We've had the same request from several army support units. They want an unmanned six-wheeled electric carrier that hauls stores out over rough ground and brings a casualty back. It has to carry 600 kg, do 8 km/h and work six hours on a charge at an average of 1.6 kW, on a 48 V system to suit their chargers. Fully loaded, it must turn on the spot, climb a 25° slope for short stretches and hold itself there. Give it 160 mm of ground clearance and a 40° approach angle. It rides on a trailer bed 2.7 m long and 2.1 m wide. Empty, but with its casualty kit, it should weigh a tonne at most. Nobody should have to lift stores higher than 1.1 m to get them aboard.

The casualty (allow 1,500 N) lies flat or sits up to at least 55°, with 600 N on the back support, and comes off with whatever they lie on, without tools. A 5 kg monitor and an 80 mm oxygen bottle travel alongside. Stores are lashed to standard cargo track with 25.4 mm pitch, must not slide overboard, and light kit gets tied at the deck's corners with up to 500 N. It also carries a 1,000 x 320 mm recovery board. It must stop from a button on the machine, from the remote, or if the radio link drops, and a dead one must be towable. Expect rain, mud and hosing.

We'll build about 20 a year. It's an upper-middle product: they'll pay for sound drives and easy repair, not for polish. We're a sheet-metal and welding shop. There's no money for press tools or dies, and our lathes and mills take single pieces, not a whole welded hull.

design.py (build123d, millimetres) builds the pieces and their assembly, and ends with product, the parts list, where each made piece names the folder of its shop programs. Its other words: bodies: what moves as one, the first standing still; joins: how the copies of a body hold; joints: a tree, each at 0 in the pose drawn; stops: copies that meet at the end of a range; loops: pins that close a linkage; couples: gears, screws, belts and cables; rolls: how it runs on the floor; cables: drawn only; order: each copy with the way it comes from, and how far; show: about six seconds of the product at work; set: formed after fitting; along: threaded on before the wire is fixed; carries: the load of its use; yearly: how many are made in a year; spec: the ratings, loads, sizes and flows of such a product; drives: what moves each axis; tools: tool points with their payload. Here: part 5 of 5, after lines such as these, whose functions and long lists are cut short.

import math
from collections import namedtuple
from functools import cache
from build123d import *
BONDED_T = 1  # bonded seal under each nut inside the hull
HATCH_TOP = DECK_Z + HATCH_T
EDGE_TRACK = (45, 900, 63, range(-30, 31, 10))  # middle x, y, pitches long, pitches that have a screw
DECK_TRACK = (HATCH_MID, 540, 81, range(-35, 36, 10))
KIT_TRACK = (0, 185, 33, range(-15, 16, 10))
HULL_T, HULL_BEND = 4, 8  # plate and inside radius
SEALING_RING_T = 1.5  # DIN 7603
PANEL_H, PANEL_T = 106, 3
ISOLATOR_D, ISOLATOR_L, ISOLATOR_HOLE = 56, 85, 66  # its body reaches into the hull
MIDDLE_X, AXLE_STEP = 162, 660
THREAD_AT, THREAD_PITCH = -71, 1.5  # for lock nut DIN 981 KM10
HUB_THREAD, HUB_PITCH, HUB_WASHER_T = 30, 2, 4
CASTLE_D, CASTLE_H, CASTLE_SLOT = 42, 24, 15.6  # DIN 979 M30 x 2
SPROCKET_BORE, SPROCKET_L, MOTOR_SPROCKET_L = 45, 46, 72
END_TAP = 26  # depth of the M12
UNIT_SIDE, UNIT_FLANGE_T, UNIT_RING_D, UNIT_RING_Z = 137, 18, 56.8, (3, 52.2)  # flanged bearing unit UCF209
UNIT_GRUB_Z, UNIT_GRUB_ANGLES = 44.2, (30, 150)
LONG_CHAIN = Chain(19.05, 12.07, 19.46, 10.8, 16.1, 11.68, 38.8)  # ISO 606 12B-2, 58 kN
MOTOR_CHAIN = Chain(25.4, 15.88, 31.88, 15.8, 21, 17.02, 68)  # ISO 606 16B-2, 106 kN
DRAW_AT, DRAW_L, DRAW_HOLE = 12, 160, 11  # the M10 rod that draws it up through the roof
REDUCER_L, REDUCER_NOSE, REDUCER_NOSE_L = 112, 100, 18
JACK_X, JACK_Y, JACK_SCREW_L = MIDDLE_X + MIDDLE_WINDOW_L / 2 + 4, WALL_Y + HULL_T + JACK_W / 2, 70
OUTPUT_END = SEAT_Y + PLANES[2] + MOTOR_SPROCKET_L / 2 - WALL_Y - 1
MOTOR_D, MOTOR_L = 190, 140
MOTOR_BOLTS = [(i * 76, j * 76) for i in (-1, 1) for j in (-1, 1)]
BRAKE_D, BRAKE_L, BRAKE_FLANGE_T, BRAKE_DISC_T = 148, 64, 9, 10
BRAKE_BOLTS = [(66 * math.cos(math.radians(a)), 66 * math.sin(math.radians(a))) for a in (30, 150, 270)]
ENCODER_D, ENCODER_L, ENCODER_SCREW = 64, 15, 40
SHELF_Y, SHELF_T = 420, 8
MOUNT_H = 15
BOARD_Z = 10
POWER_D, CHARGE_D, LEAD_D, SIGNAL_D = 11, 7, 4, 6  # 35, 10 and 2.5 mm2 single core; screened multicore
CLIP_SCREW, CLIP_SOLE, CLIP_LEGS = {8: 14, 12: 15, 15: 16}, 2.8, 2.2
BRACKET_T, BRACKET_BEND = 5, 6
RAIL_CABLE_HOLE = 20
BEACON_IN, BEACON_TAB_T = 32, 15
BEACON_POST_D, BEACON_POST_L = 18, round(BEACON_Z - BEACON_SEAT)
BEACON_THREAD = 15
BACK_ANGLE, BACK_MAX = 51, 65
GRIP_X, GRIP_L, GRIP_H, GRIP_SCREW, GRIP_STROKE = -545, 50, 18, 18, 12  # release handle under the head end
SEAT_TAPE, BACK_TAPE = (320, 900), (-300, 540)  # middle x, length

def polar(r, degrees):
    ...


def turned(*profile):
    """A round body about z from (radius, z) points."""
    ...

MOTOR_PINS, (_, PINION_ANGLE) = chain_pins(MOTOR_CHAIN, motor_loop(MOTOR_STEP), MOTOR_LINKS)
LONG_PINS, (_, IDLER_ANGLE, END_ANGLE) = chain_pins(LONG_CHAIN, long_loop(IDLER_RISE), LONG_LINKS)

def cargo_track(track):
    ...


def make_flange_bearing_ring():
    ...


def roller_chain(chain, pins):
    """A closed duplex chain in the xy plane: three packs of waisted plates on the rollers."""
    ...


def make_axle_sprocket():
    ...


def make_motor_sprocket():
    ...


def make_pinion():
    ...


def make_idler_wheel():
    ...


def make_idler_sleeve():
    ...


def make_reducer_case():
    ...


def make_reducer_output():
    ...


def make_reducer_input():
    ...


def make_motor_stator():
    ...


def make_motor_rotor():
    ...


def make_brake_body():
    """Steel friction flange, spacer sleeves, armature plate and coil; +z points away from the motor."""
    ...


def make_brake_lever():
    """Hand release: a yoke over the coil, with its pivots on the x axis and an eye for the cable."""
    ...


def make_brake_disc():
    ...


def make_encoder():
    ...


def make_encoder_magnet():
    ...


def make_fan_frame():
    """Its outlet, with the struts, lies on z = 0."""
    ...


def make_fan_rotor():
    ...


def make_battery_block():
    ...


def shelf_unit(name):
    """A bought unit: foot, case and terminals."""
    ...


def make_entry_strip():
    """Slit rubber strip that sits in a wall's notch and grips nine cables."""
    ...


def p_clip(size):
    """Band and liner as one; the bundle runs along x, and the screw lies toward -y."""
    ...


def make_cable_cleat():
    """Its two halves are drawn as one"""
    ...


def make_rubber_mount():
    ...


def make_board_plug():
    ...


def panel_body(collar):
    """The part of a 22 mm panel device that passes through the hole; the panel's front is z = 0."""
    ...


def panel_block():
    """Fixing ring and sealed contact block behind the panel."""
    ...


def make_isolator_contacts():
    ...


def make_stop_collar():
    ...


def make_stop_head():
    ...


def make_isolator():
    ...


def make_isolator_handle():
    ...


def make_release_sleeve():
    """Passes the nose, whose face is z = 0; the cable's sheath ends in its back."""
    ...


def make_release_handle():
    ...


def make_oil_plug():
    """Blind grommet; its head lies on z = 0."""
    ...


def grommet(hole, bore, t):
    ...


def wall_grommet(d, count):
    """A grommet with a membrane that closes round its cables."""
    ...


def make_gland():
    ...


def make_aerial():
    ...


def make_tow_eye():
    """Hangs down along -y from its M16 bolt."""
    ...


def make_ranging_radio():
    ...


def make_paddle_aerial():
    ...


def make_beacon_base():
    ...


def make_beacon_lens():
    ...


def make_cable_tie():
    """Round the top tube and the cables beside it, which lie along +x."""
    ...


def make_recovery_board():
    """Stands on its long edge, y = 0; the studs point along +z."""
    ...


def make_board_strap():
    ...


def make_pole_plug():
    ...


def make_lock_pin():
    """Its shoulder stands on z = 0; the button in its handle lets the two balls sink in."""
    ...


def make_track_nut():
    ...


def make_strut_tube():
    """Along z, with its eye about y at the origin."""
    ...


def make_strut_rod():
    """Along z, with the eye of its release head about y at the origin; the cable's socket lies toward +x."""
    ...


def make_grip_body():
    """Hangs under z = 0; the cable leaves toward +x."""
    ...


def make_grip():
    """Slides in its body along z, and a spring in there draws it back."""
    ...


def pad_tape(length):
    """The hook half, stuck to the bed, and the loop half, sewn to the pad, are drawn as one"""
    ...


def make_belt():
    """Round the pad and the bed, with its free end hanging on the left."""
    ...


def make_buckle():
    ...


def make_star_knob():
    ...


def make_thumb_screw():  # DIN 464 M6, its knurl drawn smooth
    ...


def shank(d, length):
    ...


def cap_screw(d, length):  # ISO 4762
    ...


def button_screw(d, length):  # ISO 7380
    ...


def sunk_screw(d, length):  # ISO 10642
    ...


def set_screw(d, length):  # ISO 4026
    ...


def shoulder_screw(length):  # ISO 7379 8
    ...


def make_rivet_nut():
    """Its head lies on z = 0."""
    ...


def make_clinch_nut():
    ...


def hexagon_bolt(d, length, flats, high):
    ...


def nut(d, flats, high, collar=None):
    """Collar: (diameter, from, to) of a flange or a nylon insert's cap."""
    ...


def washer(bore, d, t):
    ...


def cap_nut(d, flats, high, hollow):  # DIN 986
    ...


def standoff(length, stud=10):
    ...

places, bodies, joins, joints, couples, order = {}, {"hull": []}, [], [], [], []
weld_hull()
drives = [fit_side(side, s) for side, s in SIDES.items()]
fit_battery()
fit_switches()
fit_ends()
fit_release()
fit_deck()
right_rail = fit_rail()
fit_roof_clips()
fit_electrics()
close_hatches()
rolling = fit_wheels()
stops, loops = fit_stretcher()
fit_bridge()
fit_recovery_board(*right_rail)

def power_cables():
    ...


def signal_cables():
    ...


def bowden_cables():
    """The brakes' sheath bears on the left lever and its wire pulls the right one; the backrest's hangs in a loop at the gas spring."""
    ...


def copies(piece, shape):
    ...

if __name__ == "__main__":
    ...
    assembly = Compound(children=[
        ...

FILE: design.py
        *copies("Flange bearing ring", make_flange_bearing_ring()),  # Flange bearing ring
        *copies("Axle sprocket", make_axle_sprocket()),  # Axle sprocket
        *copies("Motor sprocket", make_motor_sprocket()),  # Motor sprocket
        *copies("Pinion", make_pinion()),  # Pinion
        *copies("Idler sprocket", make_idler_wheel()),  # Idler sprocket
        *copies("Idler sleeve", make_idler_sleeve()),  # Idler sleeve
        *copies("Long chain", roller_chain(LONG_CHAIN, LONG_PINS)),  # Long chain
        *copies("Motor chain", roller_chain(MOTOR_CHAIN, MOTOR_PINS)),  # Motor chain
        *copies("Reducer case", make_reducer_case()),  # Reducer case
        *copies("Reducer output", make_reducer_output()),  # Reducer output
        *copies("Reducer input", make_reducer_input()),  # Reducer input
        *copies("Motor stator", make_motor_stator()),  # Motor stator
        *copies("Motor rotor", make_motor_rotor()),  # Motor rotor
        *copies("Brake body", make_brake_body()),  # Brake body
        *copies("Brake disc", make_brake_disc()),  # Brake disc
        *copies("Brake lever", make_brake_lever()),  # Brake lever
        *copies("Release sleeve", make_release_sleeve()),  # Release sleeve
        *copies("Release handle", make_release_handle()),  # Release handle
        *copies("Encoder", make_encoder()),  # Encoder
        *copies("Encoder magnet", make_encoder_magnet()),  # Encoder magnet
        *copies("Fan frame", make_fan_frame()),  # Fan frame
        *copies("Fan rotor", make_fan_rotor()),  # Fan rotor
        *copies("Battery block", make_battery_block()),  # Battery block
        *copies("Motor controller", shelf_unit("Motor controller")),  # Motor controller
        *copies("Main fuse", shelf_unit("Main fuse")),  # Main fuse
        *copies("Branch fuses", shelf_unit("Branch fuses")),  # Branch fuses
        *copies("Contactor", shelf_unit("Contactor")),  # Contactor
        *copies("Battery monitor", shelf_unit("Battery monitor")),  # Battery monitor
        *copies("Converter", shelf_unit("Converter")),  # Converter
        *copies("Radio", shelf_unit("Radio")),  # Radio
        *copies("Computer", shelf_unit("Computer")),  # Computer
        *copies("Board plug", make_board_plug()),  # Board plug
        *copies("Board standoff", washer(3, 4.2, BOARD_Z)),  # Board standoff
        *copies("Entry strip", make_entry_strip()),  # Entry strip
        *copies("Cable cleat", make_cable_cleat()),  # Cable cleat
        *copies("P-clip 8", p_clip(8)),  # P-clip 8
        *copies("P-clip 12", p_clip(12)),  # P-clip 12
        *copies("P-clip 15", p_clip(15)),  # P-clip 15
        *copies("Clip post 60", standoff(60, SHELF_T)),  # Clip post 60
        *copies("Clip post 100", standoff(100, SHELF_T)),  # Clip post 100
        *copies("Clip post 120", standoff(120, SHELF_T)),  # Clip post 120
        *copies("Rubber mount", make_rubber_mount()),  # Rubber mount
        *copies("Stop button", make_stop_collar()),  # Stop button
        *copies("Stop head", make_stop_head()),  # Stop head
        *copies("Stop button contacts", panel_block()),  # Stop button contacts
        *copies("Start button", panel_body([(14.5, 0), (14.5, 10), (11, 10), (11, 13)])),  # Start button
        *copies("Start button contacts", panel_block()),  # Start button contacts
        *copies("Isolator", make_isolator()),  # Isolator
        *copies("Isolator handle", make_isolator_handle()),  # Isolator handle
        *copies("Isolator contacts", make_isolator_contacts()),  # Isolator contacts
        *copies("Charge socket", panel_body([(17, 0), (17, 4), (14, 4), (14, 14), (16, 14), (16, 22)])),  # Charge socket
        *copies("Charge socket contacts", panel_block()),  # Charge socket contacts
        *copies("Rail grommet", grommet(RAIL_CABLE_HOLE, 14, BRACKET_T)),  # Rail grommet
        *copies("Pole plug", make_pole_plug()),  # Pole plug
        *copies("Signal grommet", wall_grommet(SIGNAL_D, 1)),  # Signal grommet
        *copies("Charge grommet", wall_grommet(CHARGE_D, 2)),  # Charge grommet
        *copies("Isolator grommet", grommet(ISOLATOR_HOLE, ISOLATOR_D - 0.4, HULL_T)),  # Isolator grommet
        *copies("Oil plug", make_oil_plug()),  # Oil plug
        *copies("Gland", make_gland()),  # Gland
        *copies("Aerial", make_aerial()),  # Aerial
        *copies("Breather", hexagon_bolt(12, 10, 17, 8)),  # Breather
        *copies("Tow eye", make_tow_eye()),  # Tow eye
        *copies("Ranging radio", make_ranging_radio()),  # Ranging radio
        *copies("Paddle aerial", make_paddle_aerial()),  # Paddle aerial
        *copies("Beacon base", make_beacon_base()),  # Beacon base
        *copies("Beacon lens", make_beacon_lens()),  # Beacon lens
        *copies("Cable tie", make_cable_tie()),  # Cable tie
        *copies("Edge track", cargo_track(EDGE_TRACK)),  # Edge track
        *copies("Deck track", cargo_track(DECK_TRACK)),  # Deck track
        *copies("Kit track", cargo_track(KIT_TRACK)),  # Kit track
        *copies("Track nut", make_track_nut()),  # Track nut
        *copies("Lock pin", make_lock_pin()),  # Lock pin
        *copies("Recovery board", make_recovery_board()),  # Recovery board
        *copies("Board strap", make_board_strap()),  # Board strap
        *copies("Strut tube", make_strut_tube()),  # Strut tube
        *copies("Strut rod", make_strut_rod()),  # Strut rod
        *copies("Grip body", make_grip_body()),  # Grip body
        *copies("Grip", make_grip()),  # Grip
        *copies("Seat tape", pad_tape(SEAT_TAPE[1])),  # Seat tape
        *copies("Back tape", pad_tape(BACK_TAPE[1])),  # Back tape
        *copies("Belt", make_belt()),  # Belt
        *copies("Buckle", make_buckle()),  # Buckle
        *copies("Star knob", make_star_knob()),  # Star knob
        *copies("Thumb screw", make_thumb_screw()),  # Thumb screw
        *copies("Shoulder screw 8x16", shoulder_screw(16)),  # Shoulder screw 8x16
        *copies("Shoulder screw 8x30", shoulder_screw(30)),  # Shoulder screw 8x30
        *copies("Shoulder screw 8x40", shoulder_screw(40)),  # Shoulder screw 8x40
        *copies("Rivet nut", make_rivet_nut()),  # Rivet nut
        *copies("Sealing ring", washer(12.2, 16, SEALING_RING_T)),  # Sealing ring
        *copies("Bonded seal M6", washer(6.7, 11, BONDED_T)),  # Bonded seal M6
        *copies("Bonded seal M8", washer(8.7, 14, BONDED_T)),  # Bonded seal M8
        *copies("Cap nut M6", cap_nut(6, 10, 12, 10)),  # Cap nut M6
        *copies("Cap nut M8", cap_nut(8, 13, 15, 12.5)),  # Cap nut M8
        *copies("Weld nut M12", nut(12, 19, 10, (14.8, -1.4, 0))),  # Weld nut M12
        *copies("Standoff M6x40", standoff(40)),  # Standoff M6x40
        *copies("Standoff M6x60", standoff(60)),  # Standoff M6x60
        *copies("Large washer M8", washer(8.4, 24, 2)),  # Large washer M8
        *copies("Cap screw M3x6", cap_screw(3, 6)),  # Cap screw M3x6
        *copies("Cap screw M4x10", cap_screw(4, 10)),  # Cap screw M4x10
        *copies("Cap screw M4x12", cap_screw(4, 12)),  # Cap screw M4x12
        *copies("Cap screw M4x45", cap_screw(4, 45)),  # Cap screw M4x45
        *copies("Cap screw M6x25", cap_screw(6, 25)),  # Cap screw M6x25
        *copies("Cap screw M6x30", cap_screw(6, 30)),  # Cap screw M6x30
        *copies("Cap screw M6x75", cap_screw(6, 75)),  # Cap screw M6x75
        *copies("Cap screw M8x16", cap_screw(8, 16)),  # Cap screw M8x16
        *copies("Cap screw M10x25", cap_screw(10, 25)),  # Cap screw M10x25
        *copies("Cap screw M10x35", cap_screw(10, 35)),  # Cap screw M10x35
        *copies("Cap screw M12x25", cap_screw(12, 25)),  # Cap screw M12x25
        *copies("Cap screw M12x30", cap_screw(12, 30)),  # Cap screw M12x30
        *copies("Button screw M4x6", button_screw(4, 6)),  # Button screw M4x6
        *copies("Button screw M4x8", button_screw(4, 8)),  # Button screw M4x8
        *copies("Button screw M4x12", button_screw(4, 12)),  # Button screw M4x12
        *copies("Button screw M6x10", button_screw(6, 10)),  # Button screw M6x10
        *copies("Button screw M6x12", button_screw(6, 12)),  # Button screw M6x12
        *copies("Button screw M6x16", button_screw(6, 16)),  # Button screw M6x16
        *copies("Button screw M6x20", button_screw(6, 20)),  # Button screw M6x20
        *copies("Button screw M8x20", button_screw(8, 20)),  # Button screw M8x20
        *copies("Button screw M8x25", button_screw(8, 25)),  # Button screw M8x25
        *copies("Sunk screw M5x12", sunk_screw(5, 12)),  # Sunk screw M5x12
        *copies("Sunk screw M6x16", sunk_screw(6, 16)),  # Sunk screw M6x16
        *copies("Sunk screw M6x20", sunk_screw(6, 20)),  # Sunk screw M6x20
        *copies("Set screw M8x8", set_screw(8, 8)),  # Set screw M8x8
        *copies("Set screw M6x45", set_screw(6, 45)),  # Set screw M6x45
        *copies("Hexagon bolt M12x20", hexagon_bolt(12, 20, 18, 7.5)),  # Hexagon bolt M12x20
        *copies("Hexagon bolt M12x16", hexagon_bolt(12, 16, 18, 7.5)),  # Hexagon bolt M12x16
        *copies("Hexagon bolt M12x40", hexagon_bolt(12, 40, 18, 7.5)),  # Hexagon bolt M12x40
        *copies("Hexagon bolt M10x70", hexagon_bolt(10, JACK_SCREW_L, 16, 6.4)),  # Hexagon bolt M10x70
        *copies("Draw rod", turned(*shank(10, DRAW_L), (5, 0), (0, 0))),  # Draw rod
        *copies("Clinch stud", turned((0, 0), (3, 0), (3, 11.4), (2.4, 12), (0, 12))),  # Clinch stud
        *copies("Lock nut M6", nut(6, 10, 5.2, (9.4, 5, 7))),  # Lock nut M6
        *copies("Lock nut M8", nut(8, 13, 6.8, (12.2, 6, 9.2))),  # Lock nut M8
        *copies("Nut M6", nut(6, 10, 5.2)),  # Nut M6
        *copies("Nut M10", nut(10, 16, 8.4)),  # Nut M10
        *copies("Thin nut M16", nut(16, 24, 8)),  # Thin nut M16
        *copies("Clinch nut", make_clinch_nut()),  # Clinch nut

        *copies("Washer M6", washer(6.4, 12, 1.6)),  # Washer M6
        *copies("Washer M12", washer(13, 24, 2.5)),  # Washer M12
    ])

S355, S235, AL5052, AL6061 = "structural steel S355", "mild steel S235", "aluminium 5052-H32", "aluminium 6061-T6"
OLIVE, BLACK, DARK, PALE, RED = "#756b52 paint", "#1d1e20 paint", "#38353a paint", "#dfe0e0 paint", "#a3202c paint"
ZINC, BRIGHT, RUBBER, FOAM, CLOTH, WEBBING = "zinc steel", "aluminium", "black rubber", "black foam", "#3a3b3f fabric", "#17181a fabric"
WHEEL, BEARING = "wheel 12 x 10.5, 5 on 114.3, with bar-lug tyre 25 x 12-12", "taper roller bearing 30210, 50 x 90 x 21.75"
IDLER = "idler sprocket 12B-2, 13 teeth, with sealed ball bearing, bore 20"
UNIT = "square flange bearing UCF209, bore 45, locked by two M8 grub screws"
REDUCER = "two-stage planetary reducer 30:1, 1100 N m, output 45 with two keys"
MOTOR = "brushless motor 48 V 4 kW, 3400 rpm, 12 N m, 35 N m peak, with thermistor"
BRAKE = "spring-applied brake 32 N m, 24 V 40 W, bore 25, 148 x 64, with steel friction flange, hand release and its switch"
PULL = "sealed push-pull cable control, T handle with a catch, stroke 50, M16x1.5"
FAN = "axial fan 120 x 120 x 38, 24 V 7 W, 185 m3/h"
ENCODER = "magnetic sine-cosine encoder 5 V, bore 12"
STRUT = "rigid-locking gas spring with cable release head, tube 28, rod 10, 283 to 433 between eyes, 400 N, locks 7000 N"
GRIP = "release handle for a gas spring's cable, spring return, stroke 12"
STOP = "emergency stop button, red mushroom head on a yellow collar, for a 22 mm hole, two NC contacts, sealed behind"
START = "push button 22 mm, 1 NO, IP67, sealed behind"
ISOLATOR = "battery isolator switch 48 V 250 A, IP67, with terminal boot"
CHARGE = "capped charging socket 58 V 40 A, 2 poles, sealed behind"
RANGING, BEACON = "ultra-wideband ranging radio 24 V 2 W, CAN, IP67", "amber LED beacon 24 V 10 W, IP67"


def male(d, pitch, start, end):
    return [{"male": True, "d": d, "pitch": pitch, "from": [0, 0, start], "to": [0, 0, end]}]


def tapped(d, pitch, start, end, holes=((0, 0),)):
    return [{"male": False, "d": d, "pitch": pitch, "from": [x, y, start], "to": [x, y, end]} for x, y in holes]


GRUB_THREADS = [{"male": False, "d": 8, "pitch": 1.25, "from": [*polar(UNIT_RING_D / 2, angle), UNIT_GRUB_Z],
                 "to": [*polar(SPROCKET_BORE / 2, angle), UNIT_GRUB_Z]} for angle in UNIT_GRUB_ANGLES]
PLANNED = {"Beacon post": male(12, 1.75, -3, -BEACON_THREAD) + male(12, 1.75, BEACON_POST_L + 3, BEACON_POST_L + BEACON_THREAD),
           "Beacon tab": tapped(12, 1.75, 0, -BEACON_TAB_T)}


def made(name, material, finish):
    return name, {"folder": name.lower().replace(" ", "_").replace("-", "_"), "material": material, "finish": finish,
                  **({"threads": PLANNED[name]} if name in PLANNED else {})}


def bought(what, material, finish, grams, threads=None):
    return {"bought": what, "material": material, "finish": finish, "grams": grams, **({"threads": threads} if threads else {})}


product = {
    "name": "Six-wheeled unmanned ground vehicle",
    "yearly": 20,
    "pieces": {
        **dict(made(*row) for row in [
            ("Floor plate", S355, OLIVE),
            ("Nose plate", S355, OLIVE),
            ("Hull side", S355, OLIVE),
            ("Upper side", S355, OLIVE),
            ("Left chain wall", S355, OLIVE),
            ("Right chain wall", S355, OLIVE),
            ("Bulkhead", S355, OLIVE),
            ("Fan bulkhead", S355, OLIVE),
            ("Axle ring", S355, OLIVE),
            ("Idler pad", S355, OLIVE),
            ("Draw pad", S355, OLIVE),
            ("Weld boss", S355, OLIVE),
            ("Drain boss", S355, OLIVE),
            ("Stiffener", S355, OLIVE),
            ("Jack block", S355, OLIVE),
            ("Tow pad", S355, OLIVE),
            ("Cross beam", S355, OLIVE),
            ("Outrigger", S355, OLIVE),
            ("Hatch frame", S355, OLIVE),
            ("Left deck", S235, OLIVE),
            ("Right deck", S235, OLIVE),
            ("Stop hood", S235, OLIVE),
            ("Isolator hood", S235, OLIVE),
            ("Bar arm", S355, OLIVE),
            ("Gland plate", AL5052, OLIVE),
            ("Hatch", AL5052, OLIVE),
            ("Hatch rib", AL6061, OLIVE),
            ("Hatch gasket", "foam", FOAM),
            ("Chain cover", AL5052, OLIVE),
            ("Chain cover gasket", "foam", FOAM),
            ("Tail cover", S235, OLIVE),
            ("Tail cover gasket", "foam", FOAM),
            ("Rear box", S235, OLIVE),
            ("Stop panel", AL5052, DARK),
            ("Isolator panel", AL5052, PALE),
            ("Rear bar", AL6061, "#6d7077 paint"),
            ("Bearing housing", "ductile iron", BLACK),
            ("Axle", "alloy steel 42CrMo4", "blackened steel"),
            ("Middle axle", "alloy steel 42CrMo4", "blackened steel"),
            ("Hub", S355, "blackened steel"),
            ("Axle spacer", S355, "blackened steel"),
            ("End washer", S355, ZINC),
            ("Nut plate", S355, ZINC),
            ("Bearing plate", S355, BLACK),
            ("Idler slide", S355, ZINC),
            ("Guide bush", S355, ZINC),
            ("Short idler post", S355, ZINC),
            ("Long idler post", S355, ZINC),
            ("Battery tray", S235, OLIVE),
            ("Battery mat", "rubber EPDM", RUBBER),
            ("Battery liner", "foam", FOAM),
            ("Battery strap", S355, BLACK),
            ("Strap pad", "foam", FOAM),
            ("Shelf", AL5052, BRIGHT),
            ("Board case", AL5052, BRIGHT),
            ("Board lid", AL5052, BRIGHT),
            ("Safety board", "FR4", "green plastic"),
            ("Top front side tube", S235, OLIVE),
            ("Top rear side tube", S235, OLIVE),
            ("Top front end tube", S235, OLIVE),
            ("Top rear end tube", S235, OLIVE),
            ("Low front side tube", S235, OLIVE),
            ("Low rear side tube", S235, OLIVE),
            ("Low front end tube", S235, OLIVE),
            ("Low rear end tube", S235, OLIVE),
            ("Rail link", S235, OLIVE),
            ("Right-hand corner bracket", S235, OLIVE),
            ("Left-hand corner bracket", S235, OLIVE),
            ("Right-hand end bracket", S235, OLIVE),
            ("Left-hand end bracket", S235, OLIVE),
            ("Bracket boss", S235, OLIVE),
            ("Sensor pad", S235, OLIVE),
            ("Beacon tab", S235, OLIVE),
            ("Beacon post", S355, BLACK),
            ("Litter pole", AL6061, "#75693a paint"),
            ("Pole sleeve", AL6061, BRIGHT),
            ("Stirrup", AL6061, DARK),
            ("Litter shoe", AL6061, DARK),
            ("Litter post", AL6061, DARK),
            ("Bed", AL5052, "#a5a2a8 paint"),
            ("Bed tube", "aluminium 6061-T4", DARK),
            ("Bed spar", AL6061, DARK),
            ("Backrest", AL5052, DARK),
            ("Back spar", AL6061, DARK),
            ("Backrest lever", AL5052, DARK),
            ("Strut anchor", AL5052, DARK),
            ("Pivot lug", AL6061, DARK),
            ("Seat foam", "foam", "grey foam"),
            ("Seat cover", "fabric", CLOTH),
            ("Seat base", "fabric", CLOTH),
            ("Back foam", "foam", "grey foam"),
            ("Back cover", "fabric", CLOTH),
            ("Back base", "fabric", CLOTH),
            ("Head strap", "fabric", WEBBING),
            ("Bridge clamp", AL6061, RED),
            ("Bridge leg", AL6061, PALE),
            ("Leg gusset", AL6061, PALE),
            ("Leg nut", S355, ZINC),
            ("Bridge table", AL6061, PALE),
            ("Bridge mast", AL6061, PALE),
            ("Monitor stand", AL6061, "#b4b8c0 paint"),
            ("Bottle hoop", AL6061, RED),
            ("Side post", S355, OLIVE),
        ]),
        "Tyre": bought(WHEEL, "rubber NR", "#2b2c2f rubber", 14000),
        "Rim": bought(WHEEL, "steel", BLACK, 8000),
        "Wheel stud": bought("knurled wheel stud M12x1.5 x 40, 10.9", "steel", ZINC, 42, male(12, 1.5, 11, 40)),
        "Wheel nut": bought("flanged wheel nut M12x1.5", "steel", ZINC, 30, tapped(12, 1.5, 0, 16)),
        "Bearing cup": bought(BEARING, "bearing steel 100Cr6", "ground steel", 178),
        "Bearing cone": bought(BEARING, "bearing steel 100Cr6", "ground steel", 362),
        "Shaft seal": bought("rotary shaft seal 60 x 90 x 10, type BS with a metal face, nbr", "rubber NBR", RUBBER, 45),
        "V-ring": bought("V-ring V-60A, nbr", "rubber NBR", RUBBER, 6),
        "O-ring": {"bought": "ORING 105x3"},
        "Lock nut": bought("bearing lock nut DIN 981 KM10, M50x1.5", "steel", "steel", 140, tapped(50, THREAD_PITCH, 0, 11)),
        "Tab washer": bought("tab washer DIN 5406 MB10", "steel", "steel", 16),
        "Front key": bought("parallel key DIN6885 B 14 x 9 x 45, steel C45", "steel C45", "steel", 44),
        "Middle key": bought("parallel key DIN6885 B 14 x 9 x 140, steel C45", "steel C45", "steel", 138),
        "Rear key": bought("parallel key DIN6885 B 14 x 9 x 36, steel C45", "steel C45", "steel", 36),
        "Hub key": bought("parallel key DIN6885 A 12 x 8 x 40, steel C45", "steel C45", "steel", 28),
        "Hub washer": bought("hardened washer 31 x 56 x 4", "steel", ZINC, 54),
        "Castle nut": bought("low castle nut DIN 979 M30x2, class 05", "steel", ZINC, 175, tapped(HUB_THREAD, HUB_PITCH, 0, CASTLE_SLOT)),
        "Split pin": {**bought("split pin ISO1234 6.3 x 50, opened after fitting", "steel", ZINC, 14), "set": True},
        "Circlip": bought("shaft circlip DIN 471 45 x 1.75, groove 42.5 x 1.85", "spring steel", "blackened steel", 7.2),
        "Flange bearing": bought(UNIT, "cast iron", "#2f5d3a paint", 1894),
        "Flange bearing ring": bought(UNIT, "bearing steel 100Cr6", "ground steel", 306, GRUB_THREADS),
        "Axle sprocket": bought("sprocket 12B-2, 30 teeth, hardened, bore 45, two keyways 14", "steel C45", "steel", 5100),
        "Motor sprocket": bought("sprocket 16B-2, 25 teeth, hardened, bore 45, two keyways 14", "steel C45", "steel", 9000),
        "Pinion": bought("sprocket 16B-2, 15 teeth, hardened, bore 45, two keyways 14", "steel C45", "steel", 3300),
        "Idler sprocket": bought(IDLER, "steel C45", "steel", 780),
        "Idler sleeve": bought(IDLER, "bearing steel 100Cr6", "ground steel", 110),
        "Long chain": bought("roller chain 12B-2, duplex, 100 pitches", "steel", "grey steel", 4400),
        "Motor chain": bought("roller chain 16B-2, duplex, 44 pitches", "steel", "grey steel", 6000),
        "Reducer case": bought(REDUCER, "steel", "#35506e paint", 14500, tapped(10, 1.5, -REDUCER_L, 16 - REDUCER_L, MOTOR_BOLTS)),
        "Reducer output": bought(REDUCER, "steel", "steel", 4500, tapped(12, 1.75, OUTPUT_END, OUTPUT_END - END_TAP)),
        "Reducer input": bought(REDUCER, "steel", "steel", 700),
        "Motor stator": bought(MOTOR, "aluminium", BLACK, 11000, tapped(6, 1, -MOTOR_L, 14 - MOTOR_L, BRAKE_BOLTS)),
        "Motor rotor": bought(MOTOR, "steel", "steel", 4500),
        "Brake body": bought(BRAKE, "steel", ZINC, 4900, tapped(4, 0.7, BRAKE_L, BRAKE_L - 10, [(-ENCODER_SCREW, 0), (ENCODER_SCREW, 0)])),
        "Brake disc": bought(BRAKE, "steel", "blackened steel", 415),
        "Brake lever": bought(BRAKE, "steel", ZINC, 240),
        "Release sleeve": bought(PULL, "stainless steel 316", "steel", 80, male(16, 1.5, 0, -19)),
        "Release handle": bought(PULL, "stainless steel 316", "red plastic", 70),
        "Encoder": bought(ENCODER, "aluminium", BRIGHT, 110),
        "Encoder magnet": bought(ENCODER, "steel", "steel", 25),
        "Fan frame": bought(FAN, "PBT-GF30", "black plastic", 180),
        "Fan rotor": bought(FAN, "PBT-GF30", "black plastic", 124),
        "Battery block": bought("LiFePO4 battery 12.8 V 200 Ah, 200 A, 400 A peak, with protection circuit and thermistor, for four in series, 522 x 240 x 218", "ABS", "#27436b plastic", 22000),
        "Motor controller": bought("brushless motor controller 48 V, 300 A peak, CAN, with enable input", "aluminium", BLACK, 1900),
        "Main fuse": bought("fuse 250 A 80 V DC in a covered holder", "PA6", "black plastic", 180),
        "Branch fuses": bought("two fuses 50 A and 10 A, 80 V DC, in a covered holder", "PA6", "black plastic", 120),
        "Contactor": bought("main contactor 48 V 300 A with precharge resistor and mirror contact, coil 24 V 12 W", "PA6", "black plastic", 520),
        "Battery monitor": bought("battery monitor with 500 A shunt, CAN", "PA6", "blue plastic", 320),
        "Converter": bought("DC-DC converter 48 V to 24 V, 240 W", "aluminium", BRIGHT, 800),
        "Radio": bought("remote-control radio receiver with two stop contacts that open on stop or a lost link, 24 V 5 W, CAN", "aluminium", DARK, 400),
        "Computer": bought("fanless vehicle computer with inertial unit, 24 V 25 W, CAN", "aluminium", DARK, 1700),
        "Board plug": bought("keyed pluggable terminal 4 x 5.08, header and plug, 12 A", "PA6", "green plastic", 9),
        "Board standoff": {"bought": "STANDOFF M3x10"},
        "Entry strip": bought("slit cable entry strip for nine 6 mm cables", "rubber EPDM", RUBBER, 45),
        "Cable cleat": bought("split cable cleat for three 11 mm cables, 32 apart", "PA6", "black plastic", 50),
        **{f"P-clip {d}": bought(f"rubber-lined steel P-clip for a bundle of {d}, band 15, hole 6.4", "steel", RUBBER, d) for d in CLIP_SCREW},
        **{f"Clip post {h}": bought(f"male-female hexagon standoff M6 x {h} + 8, 10 across flats, steel", "steel", ZINC, round(0.67 * h),
                                    male(6, 1, 0, -SHELF_T) + tapped(6, 1, h, h - 12)) for h in (60, 100, 120)},
        "Rubber mount": bought("rubber buffer mount 15 x 15 M4, stud 10 mm and tapped hole", "steel", RUBBER, 8,
                               male(4, 0.7, 0, -10) + tapped(4, 0.7, MOUNT_H, MOUNT_H - 5)),
        "Stop button": bought(STOP, "PA6", "yellow plastic", 14, male(22, 1.5, 0, -15)),
        "Stop head": bought(STOP, "PA6", "red plastic", 14),
        "Stop button contacts": bought(STOP, "PA6", "grey plastic", 32, tapped(22, 1.5, -PANEL_T, -15)),
        "Start button": bought(START, "PA6", "black plastic", 14, male(22, 1.5, 0, -15)),
        "Start button contacts": bought(START, "PA6", "grey plastic", 25, tapped(22, 1.5, -PANEL_T, -15)),
        "Isolator": bought(ISOLATOR, "PA6", "white plastic", 90, male(22, 1.5, 0, -15)),
        "Isolator handle": bought(ISOLATOR, "PA6", "black plastic", 25),
        "Isolator contacts": bought(ISOLATOR, "PA6", "black plastic", 320, tapped(22, 1.5, -PANEL_T, -15)),
        "Charge socket": bought(CHARGE, "PA6", "black plastic", 40, male(22, 1.5, 0, -15)),
        "Charge socket contacts": bought(CHARGE, "PA6", "black plastic", 45, tapped(22, 1.5, -PANEL_T, -15)),
        "Rail grommet": bought("rubber grommet for a 20 hole in 5 mm plate", "rubber EPDM", RUBBER, 2),
        "Pole plug": bought("ribbed plug for a 35 x 3 tube", "LDPE", "black plastic", 6),
        "Signal grommet": bought("membrane grommet for a 36 hole in 4 mm plate, pierced for a 6 mm cable", "rubber EPDM", RUBBER, 6),
        "Charge grommet": bought("membrane grommet for a 36 hole in 4 mm plate, pierced for two 7 mm cables", "rubber EPDM", RUBBER, 6),
        "Isolator grommet": bought("rubber grommet for a 66 hole in 4 mm plate, bore 55", "rubber EPDM", RUBBER, 12),
        "Oil plug": bought("blind grommet for a 70 hole in 4 mm plate, nbr", "rubber NBR", RUBBER, 18),
        "Gland": bought("cable gland M16x1.5 for 4 to 8 mm, IP68", "PA6", "black plastic", 9, male(16, 1.5, 0, -8)),
        "Aerial": bought("whip aerial 2.4 GHz with M16x1.5 stud", "PA6", "black plastic", 70, male(16, 1.5, 0, -10)),
        "Breather": bought("membrane breather vent M12x1.5", "PA6", "black plastic", 4, male(12, 1.5, 0, -10)),
        "Tow eye": bought("swivel lifting point M16, 1.5 t", "steel", "#e58fc0 paint", 480, male(16, 2, 0, -24)),
        "Ranging radio": bought(RANGING, "ASA", "white plastic", 120),
        "Paddle aerial": bought(RANGING, "ASA", "black plastic", 15),
        "Beacon base": bought(BEACON, "PA6", "black plastic", 160, tapped(12, 1.75, 0, 18)),
        "Beacon lens": bought(BEACON, "PC", "#f07818 plastic", 150),
        "Cable tie": bought("cable tie 4.8 x 300, black", "PA6", "black plastic", 2),
        "Edge track": bought("cargo L-track, 25.4 pitch, 1600 long, countersunk for M6", "aluminium", BLACK, 1000),
        "Deck track": bought("cargo L-track, 25.4 pitch, 2057 long, countersunk for M6", "aluminium", BLACK, 1280),
        "Kit track": bought("cargo L-track, 25.4 pitch, 838 long, countersunk for M6", "aluminium", BLACK, 520),
        "Track nut": bought("sliding nut M6 for cargo L-track", "steel", ZINC, 22, tapped(6, 1, 5, 0)),
        "Lock pin": bought("ball lock pin 8 x 50, T handle, stainless, 28 kN double shear", "stainless steel 304", "steel", 37),
        "Recovery board": bought("vehicle recovery board 1000 x 320", "PA6", "#4d523c plastic", 3400),
        "Board strap": bought("cam-buckle webbing strap 25", "fabric", WEBBING, 30),
        "Strut tube": bought(STRUT, "steel", BLACK, 292),
        "Strut rod": bought(STRUT, "steel", ZINC, 247),
        "Grip body": bought(GRIP, "PA6", "black plastic", 45, tapped(4, 0.7, 0, -12, [(0, -GRIP_SCREW), (0, GRIP_SCREW)])),
        "Grip": bought(GRIP, "PA6", "red plastic", 15),
        "Seat tape": bought("hook-and-loop tape 50 x 900, self-adhesive hook and sew-on loop", "fabric", WEBBING, 32),
        "Back tape": bought("hook-and-loop tape 50 x 540, self-adhesive hook and sew-on loop", "fabric", WEBBING, 19),
        "Belt": bought("restraint belt, polyester webbing 48", "fabric", WEBBING, 110),
        "Buckle": bought("cam buckle, a clip for 48 webbing", "steel", "chrome", 120),
        "Star knob": bought("star knob 32, M6 x 25 stud", "PA6", "#a3202c plastic", 18, male(6, 1, 0, -25)),
        "Thumb screw": bought("knurled thumb screw DIN 464 M6 x 10, high head", "stainless steel 304", "steel", 28, male(6, 1, 0, -10)),
        "Shoulder screw 8x16": bought("shoulder screw ISO 7379, shoulder 8 x 16, thread M6 x 11, 12.9", "steel",
                                      "blackened steel", 14, male(6, 1, -16, -27)),
        "Shoulder screw 8x30": bought("shoulder screw ISO 7379, shoulder 8 x 30, thread M6 x 11, 12.9", "steel",
                                      "blackened steel", 19, male(6, 1, -30, -41)),
        "Shoulder screw 8x40": bought("shoulder screw ISO 7379, shoulder 8 x 40, thread M6 x 11, 12.9", "steel",
                                      "blackened steel", 23, male(6, 1, -40, -51)),
        "Rivet nut": bought("blind rivet nut M6, flat head, sheet 3-5.5, steel", "steel", ZINC, 4.7, tapped(6, 1, -10, -16.5)),
        "Sealing ring": bought("flat sealing ring DIN 7603 12 x 16 x 1.5, copper, for M12", "copper", "copper", 1.1),
        "Bonded seal M6": bought("bonded seal M6, 6.7 x 11 x 1, nitrile, 400 bar", "steel", ZINC, 0.4),
        "Bonded seal M8": bought("bonded seal M8, 8.7 x 14 x 1, nitrile, 400 bar", "steel", ZINC, 0.6),
        "Cap nut M6": bought("self-locking cap nut DIN 986 M6", "steel", ZINC, 4, tapped(6, 1, 0, 10)),
        "Cap nut M8": bought("self-locking cap nut DIN 986 M8", "steel", ZINC, 8, tapped(8, 1.25, 0, 12.5)),
        "Weld nut M12": bought("hexagon weld nut DIN 929 M12, unplated", "steel", "steel", 14, tapped(12, 1.75, -1.4, 10)),
        "Standoff M6x40": bought("male-female hexagon standoff M6 x 40 + 10, 10 across flats, steel", "steel",
                                 ZINC, 26, male(6, 1, 0, -10) + tapped(6, 1, 40, 28)),
        "Standoff M6x60": bought("male-female hexagon standoff M6 x 60 + 10, 10 across flats, steel", "steel",
                                 ZINC, 40, male(6, 1, 0, -10) + tapped(6, 1, 60, 48)),
        "Large washer M8": bought("large washer ISO 7093 M8", "steel", ZINC, 6),
        "Cap screw M3x6": {"bought": "ISO4762 M3x6"},
        "Cap screw M4x10": {"bought": "ISO4762 M4x10"},
        "Cap screw M4x12": {"bought": "ISO4762 M4x12"},
        "Cap screw M4x45": {"bought": "ISO4762 M4x45"},
        "Cap screw M6x25": {"bought": "ISO4762 M6x25"},
        "Cap screw M6x30": {"bought": "ISO4762 M6x30"},
        "Cap screw M6x75": {"bought": "ISO4762 M6x75"},
        "Cap screw M8x16": {"bought": "ISO4762 M8x16"},
        "Cap screw M10x25": {"bought": "ISO4762 M10x25"},
        "Cap screw M10x35": {"bought": "ISO4762 M10x35"},
        "Cap screw M12x25": {"bought": "ISO4762 M12x25"},
        "Cap screw M12x30": {"bought": "ISO4762 M12x30"},
        "Button screw M4x6": {"bought": "ISO7380 M4x6"},
        "Button screw M4x8": {"bought": "ISO7380 M4x8"},
        "Button screw M4x12": {"bought": "ISO7380 M4x12"},
        "Button screw M6x10": {"bought": "ISO7380 M6x10"},
        "Button screw M6x12": {"bought": "ISO7380 M6x12"},
        "Button screw M6x16": {"bought": "ISO7380 M6x16"},
        "Button screw M6x20": {"bought": "ISO7380 M6x20"},
        "Button screw M8x20": {"bought": "ISO7380 M8x20"},
        "Button screw M8x25": {"bought": "ISO7380 M8x25"},
        "Sunk screw M5x12": {"bought": "ISO10642 M5x12"},
        "Sunk screw M6x16": {"bought": "ISO10642 M6x16"},
        "Sunk screw M6x20": {"bought": "ISO10642 M6x20"},
        "Set screw M8x8": {"bought": "ISO4026 M8x8"},
        "Set screw M6x45": {"bought": "ISO4026 M6x45"},
        "Hexagon bolt M12x20": {"bought": "ISO4017 M12x20"},
        "Hexagon bolt M12x16": {"bought": "ISO4017 M12x16"},
        "Hexagon bolt M12x40": {"bought": "ISO4017 M12x40"},
        "Hexagon bolt M10x70": {"bought": "ISO4017 M10x70"},
        "Draw rod": {"bought": "ROD M10x160"},
        "Clinch stud": {"bought": "STUD M6x12"},
        "Lock nut M6": {"bought": "ISO7040 M6"},
        "Lock nut M8": {"bought": "ISO7040 M8"},
        "Nut M6": {"bought": "ISO4032 M6"},
        "Nut M10": {"bought": "ISO4032 M10"},
        "Thin nut M16": {"bought": "ISO4035 M16x1.5"},
        "Clinch nut": {"bought": "CLINCH M4"},
        "Washer M6": {"bought": "ISO7089 M6"},
        "Washer M12": {"bought": "ISO7089 M12"},
    },
    "bodies": bodies,
    # Screws without a lock nut, but for knobs, drain plugs and wheel nuts, are set with threadlocker, which also seals those that
    # pass the skin; each through bolt in the roof has a bonded seal and a cap nut, and the gland plate is bedded in sealant.
    # The draw rods are set in their posts with threadlocker too; their two nuts stay dry and are jammed against each other.
    "joins": joins,
    "joints": joints,
    "couples": couples,
    "loops": loops,
    "stops": stops,
    "drives": drives,
    "rolls": {"along": [-1, 0, 0], "wheels": rolling},
    "tools": [{"on": "Hatch-2", "at": [MIDDLE_X, 0, HATCH_TOP], "payload_kg": 600}],
    "carries": [{"on": ["Left deck-1", "Right deck-1", "Hatch-1", "Hatch-2"], "newtons": 5900},
                {"on": ["Bed-1"], "newtons": 1500}, {"on": ["Backrest-1"], "newtons": 600}],
    # 51.2 V rail: four blocks in series, 200 Ah, 250 A fuse, isolator, contactor; 35 mm2 to each controller (90 A rated, 265 A for
    #   seconds) and back through the shunt. Each motor: three 35 mm2 phases, an encoder cable and a thermistor lead to its controller.
    #   The charge socket (10 mm2, 50 A fuse) lies ahead of the isolator, the converter (2.5 mm2, 10 A fuse) behind it.
    # 24 V rail: from the converter, 10 A, to the safety board, where each branch has a fuse that the converter can blow: computer 3 A,
    #   radio and monitor 1 A, each ranging radio 0.5 A (all by four-core cables with the CAN bus), beacon 1 A, both fans 1.5 A, stop
    #   circuit 0.5 A, safe rail 5 A.
    # 24 V safe rail, 4 A: through two force-guided relays in series. Each is held through one contact of the stop button and one stop
    #   contact of the radio (a cable of its own), so that button, remote stop or a lost link drop it without the processor. It feeds
    #   the contactor's coil (0.5 A), both brakes (1.7 A each) and the controllers' enable inputs. The start button pulls the relays in
    #   only if both, and the contactor, have dropped out. The brakes' cables bring back their release switches, which bar driving.
    "cables": power_cables() + signal_cables() + bowden_cables(),
    "order": order,
    "show": [{"move": {"roll": 1500}, "seconds": 2}, {"move": {"backrest": -BACK_ANGLE}, "seconds": 1},
             {"move": {"roll": 0}, "seconds": 2}, {"move": {"backrest": 0}, "seconds": 1}],
    "spec": {"size": [2330, 1860, None], "grams": 995000, "volts": 48, "watts": 1600, "run_hours": 6},
}
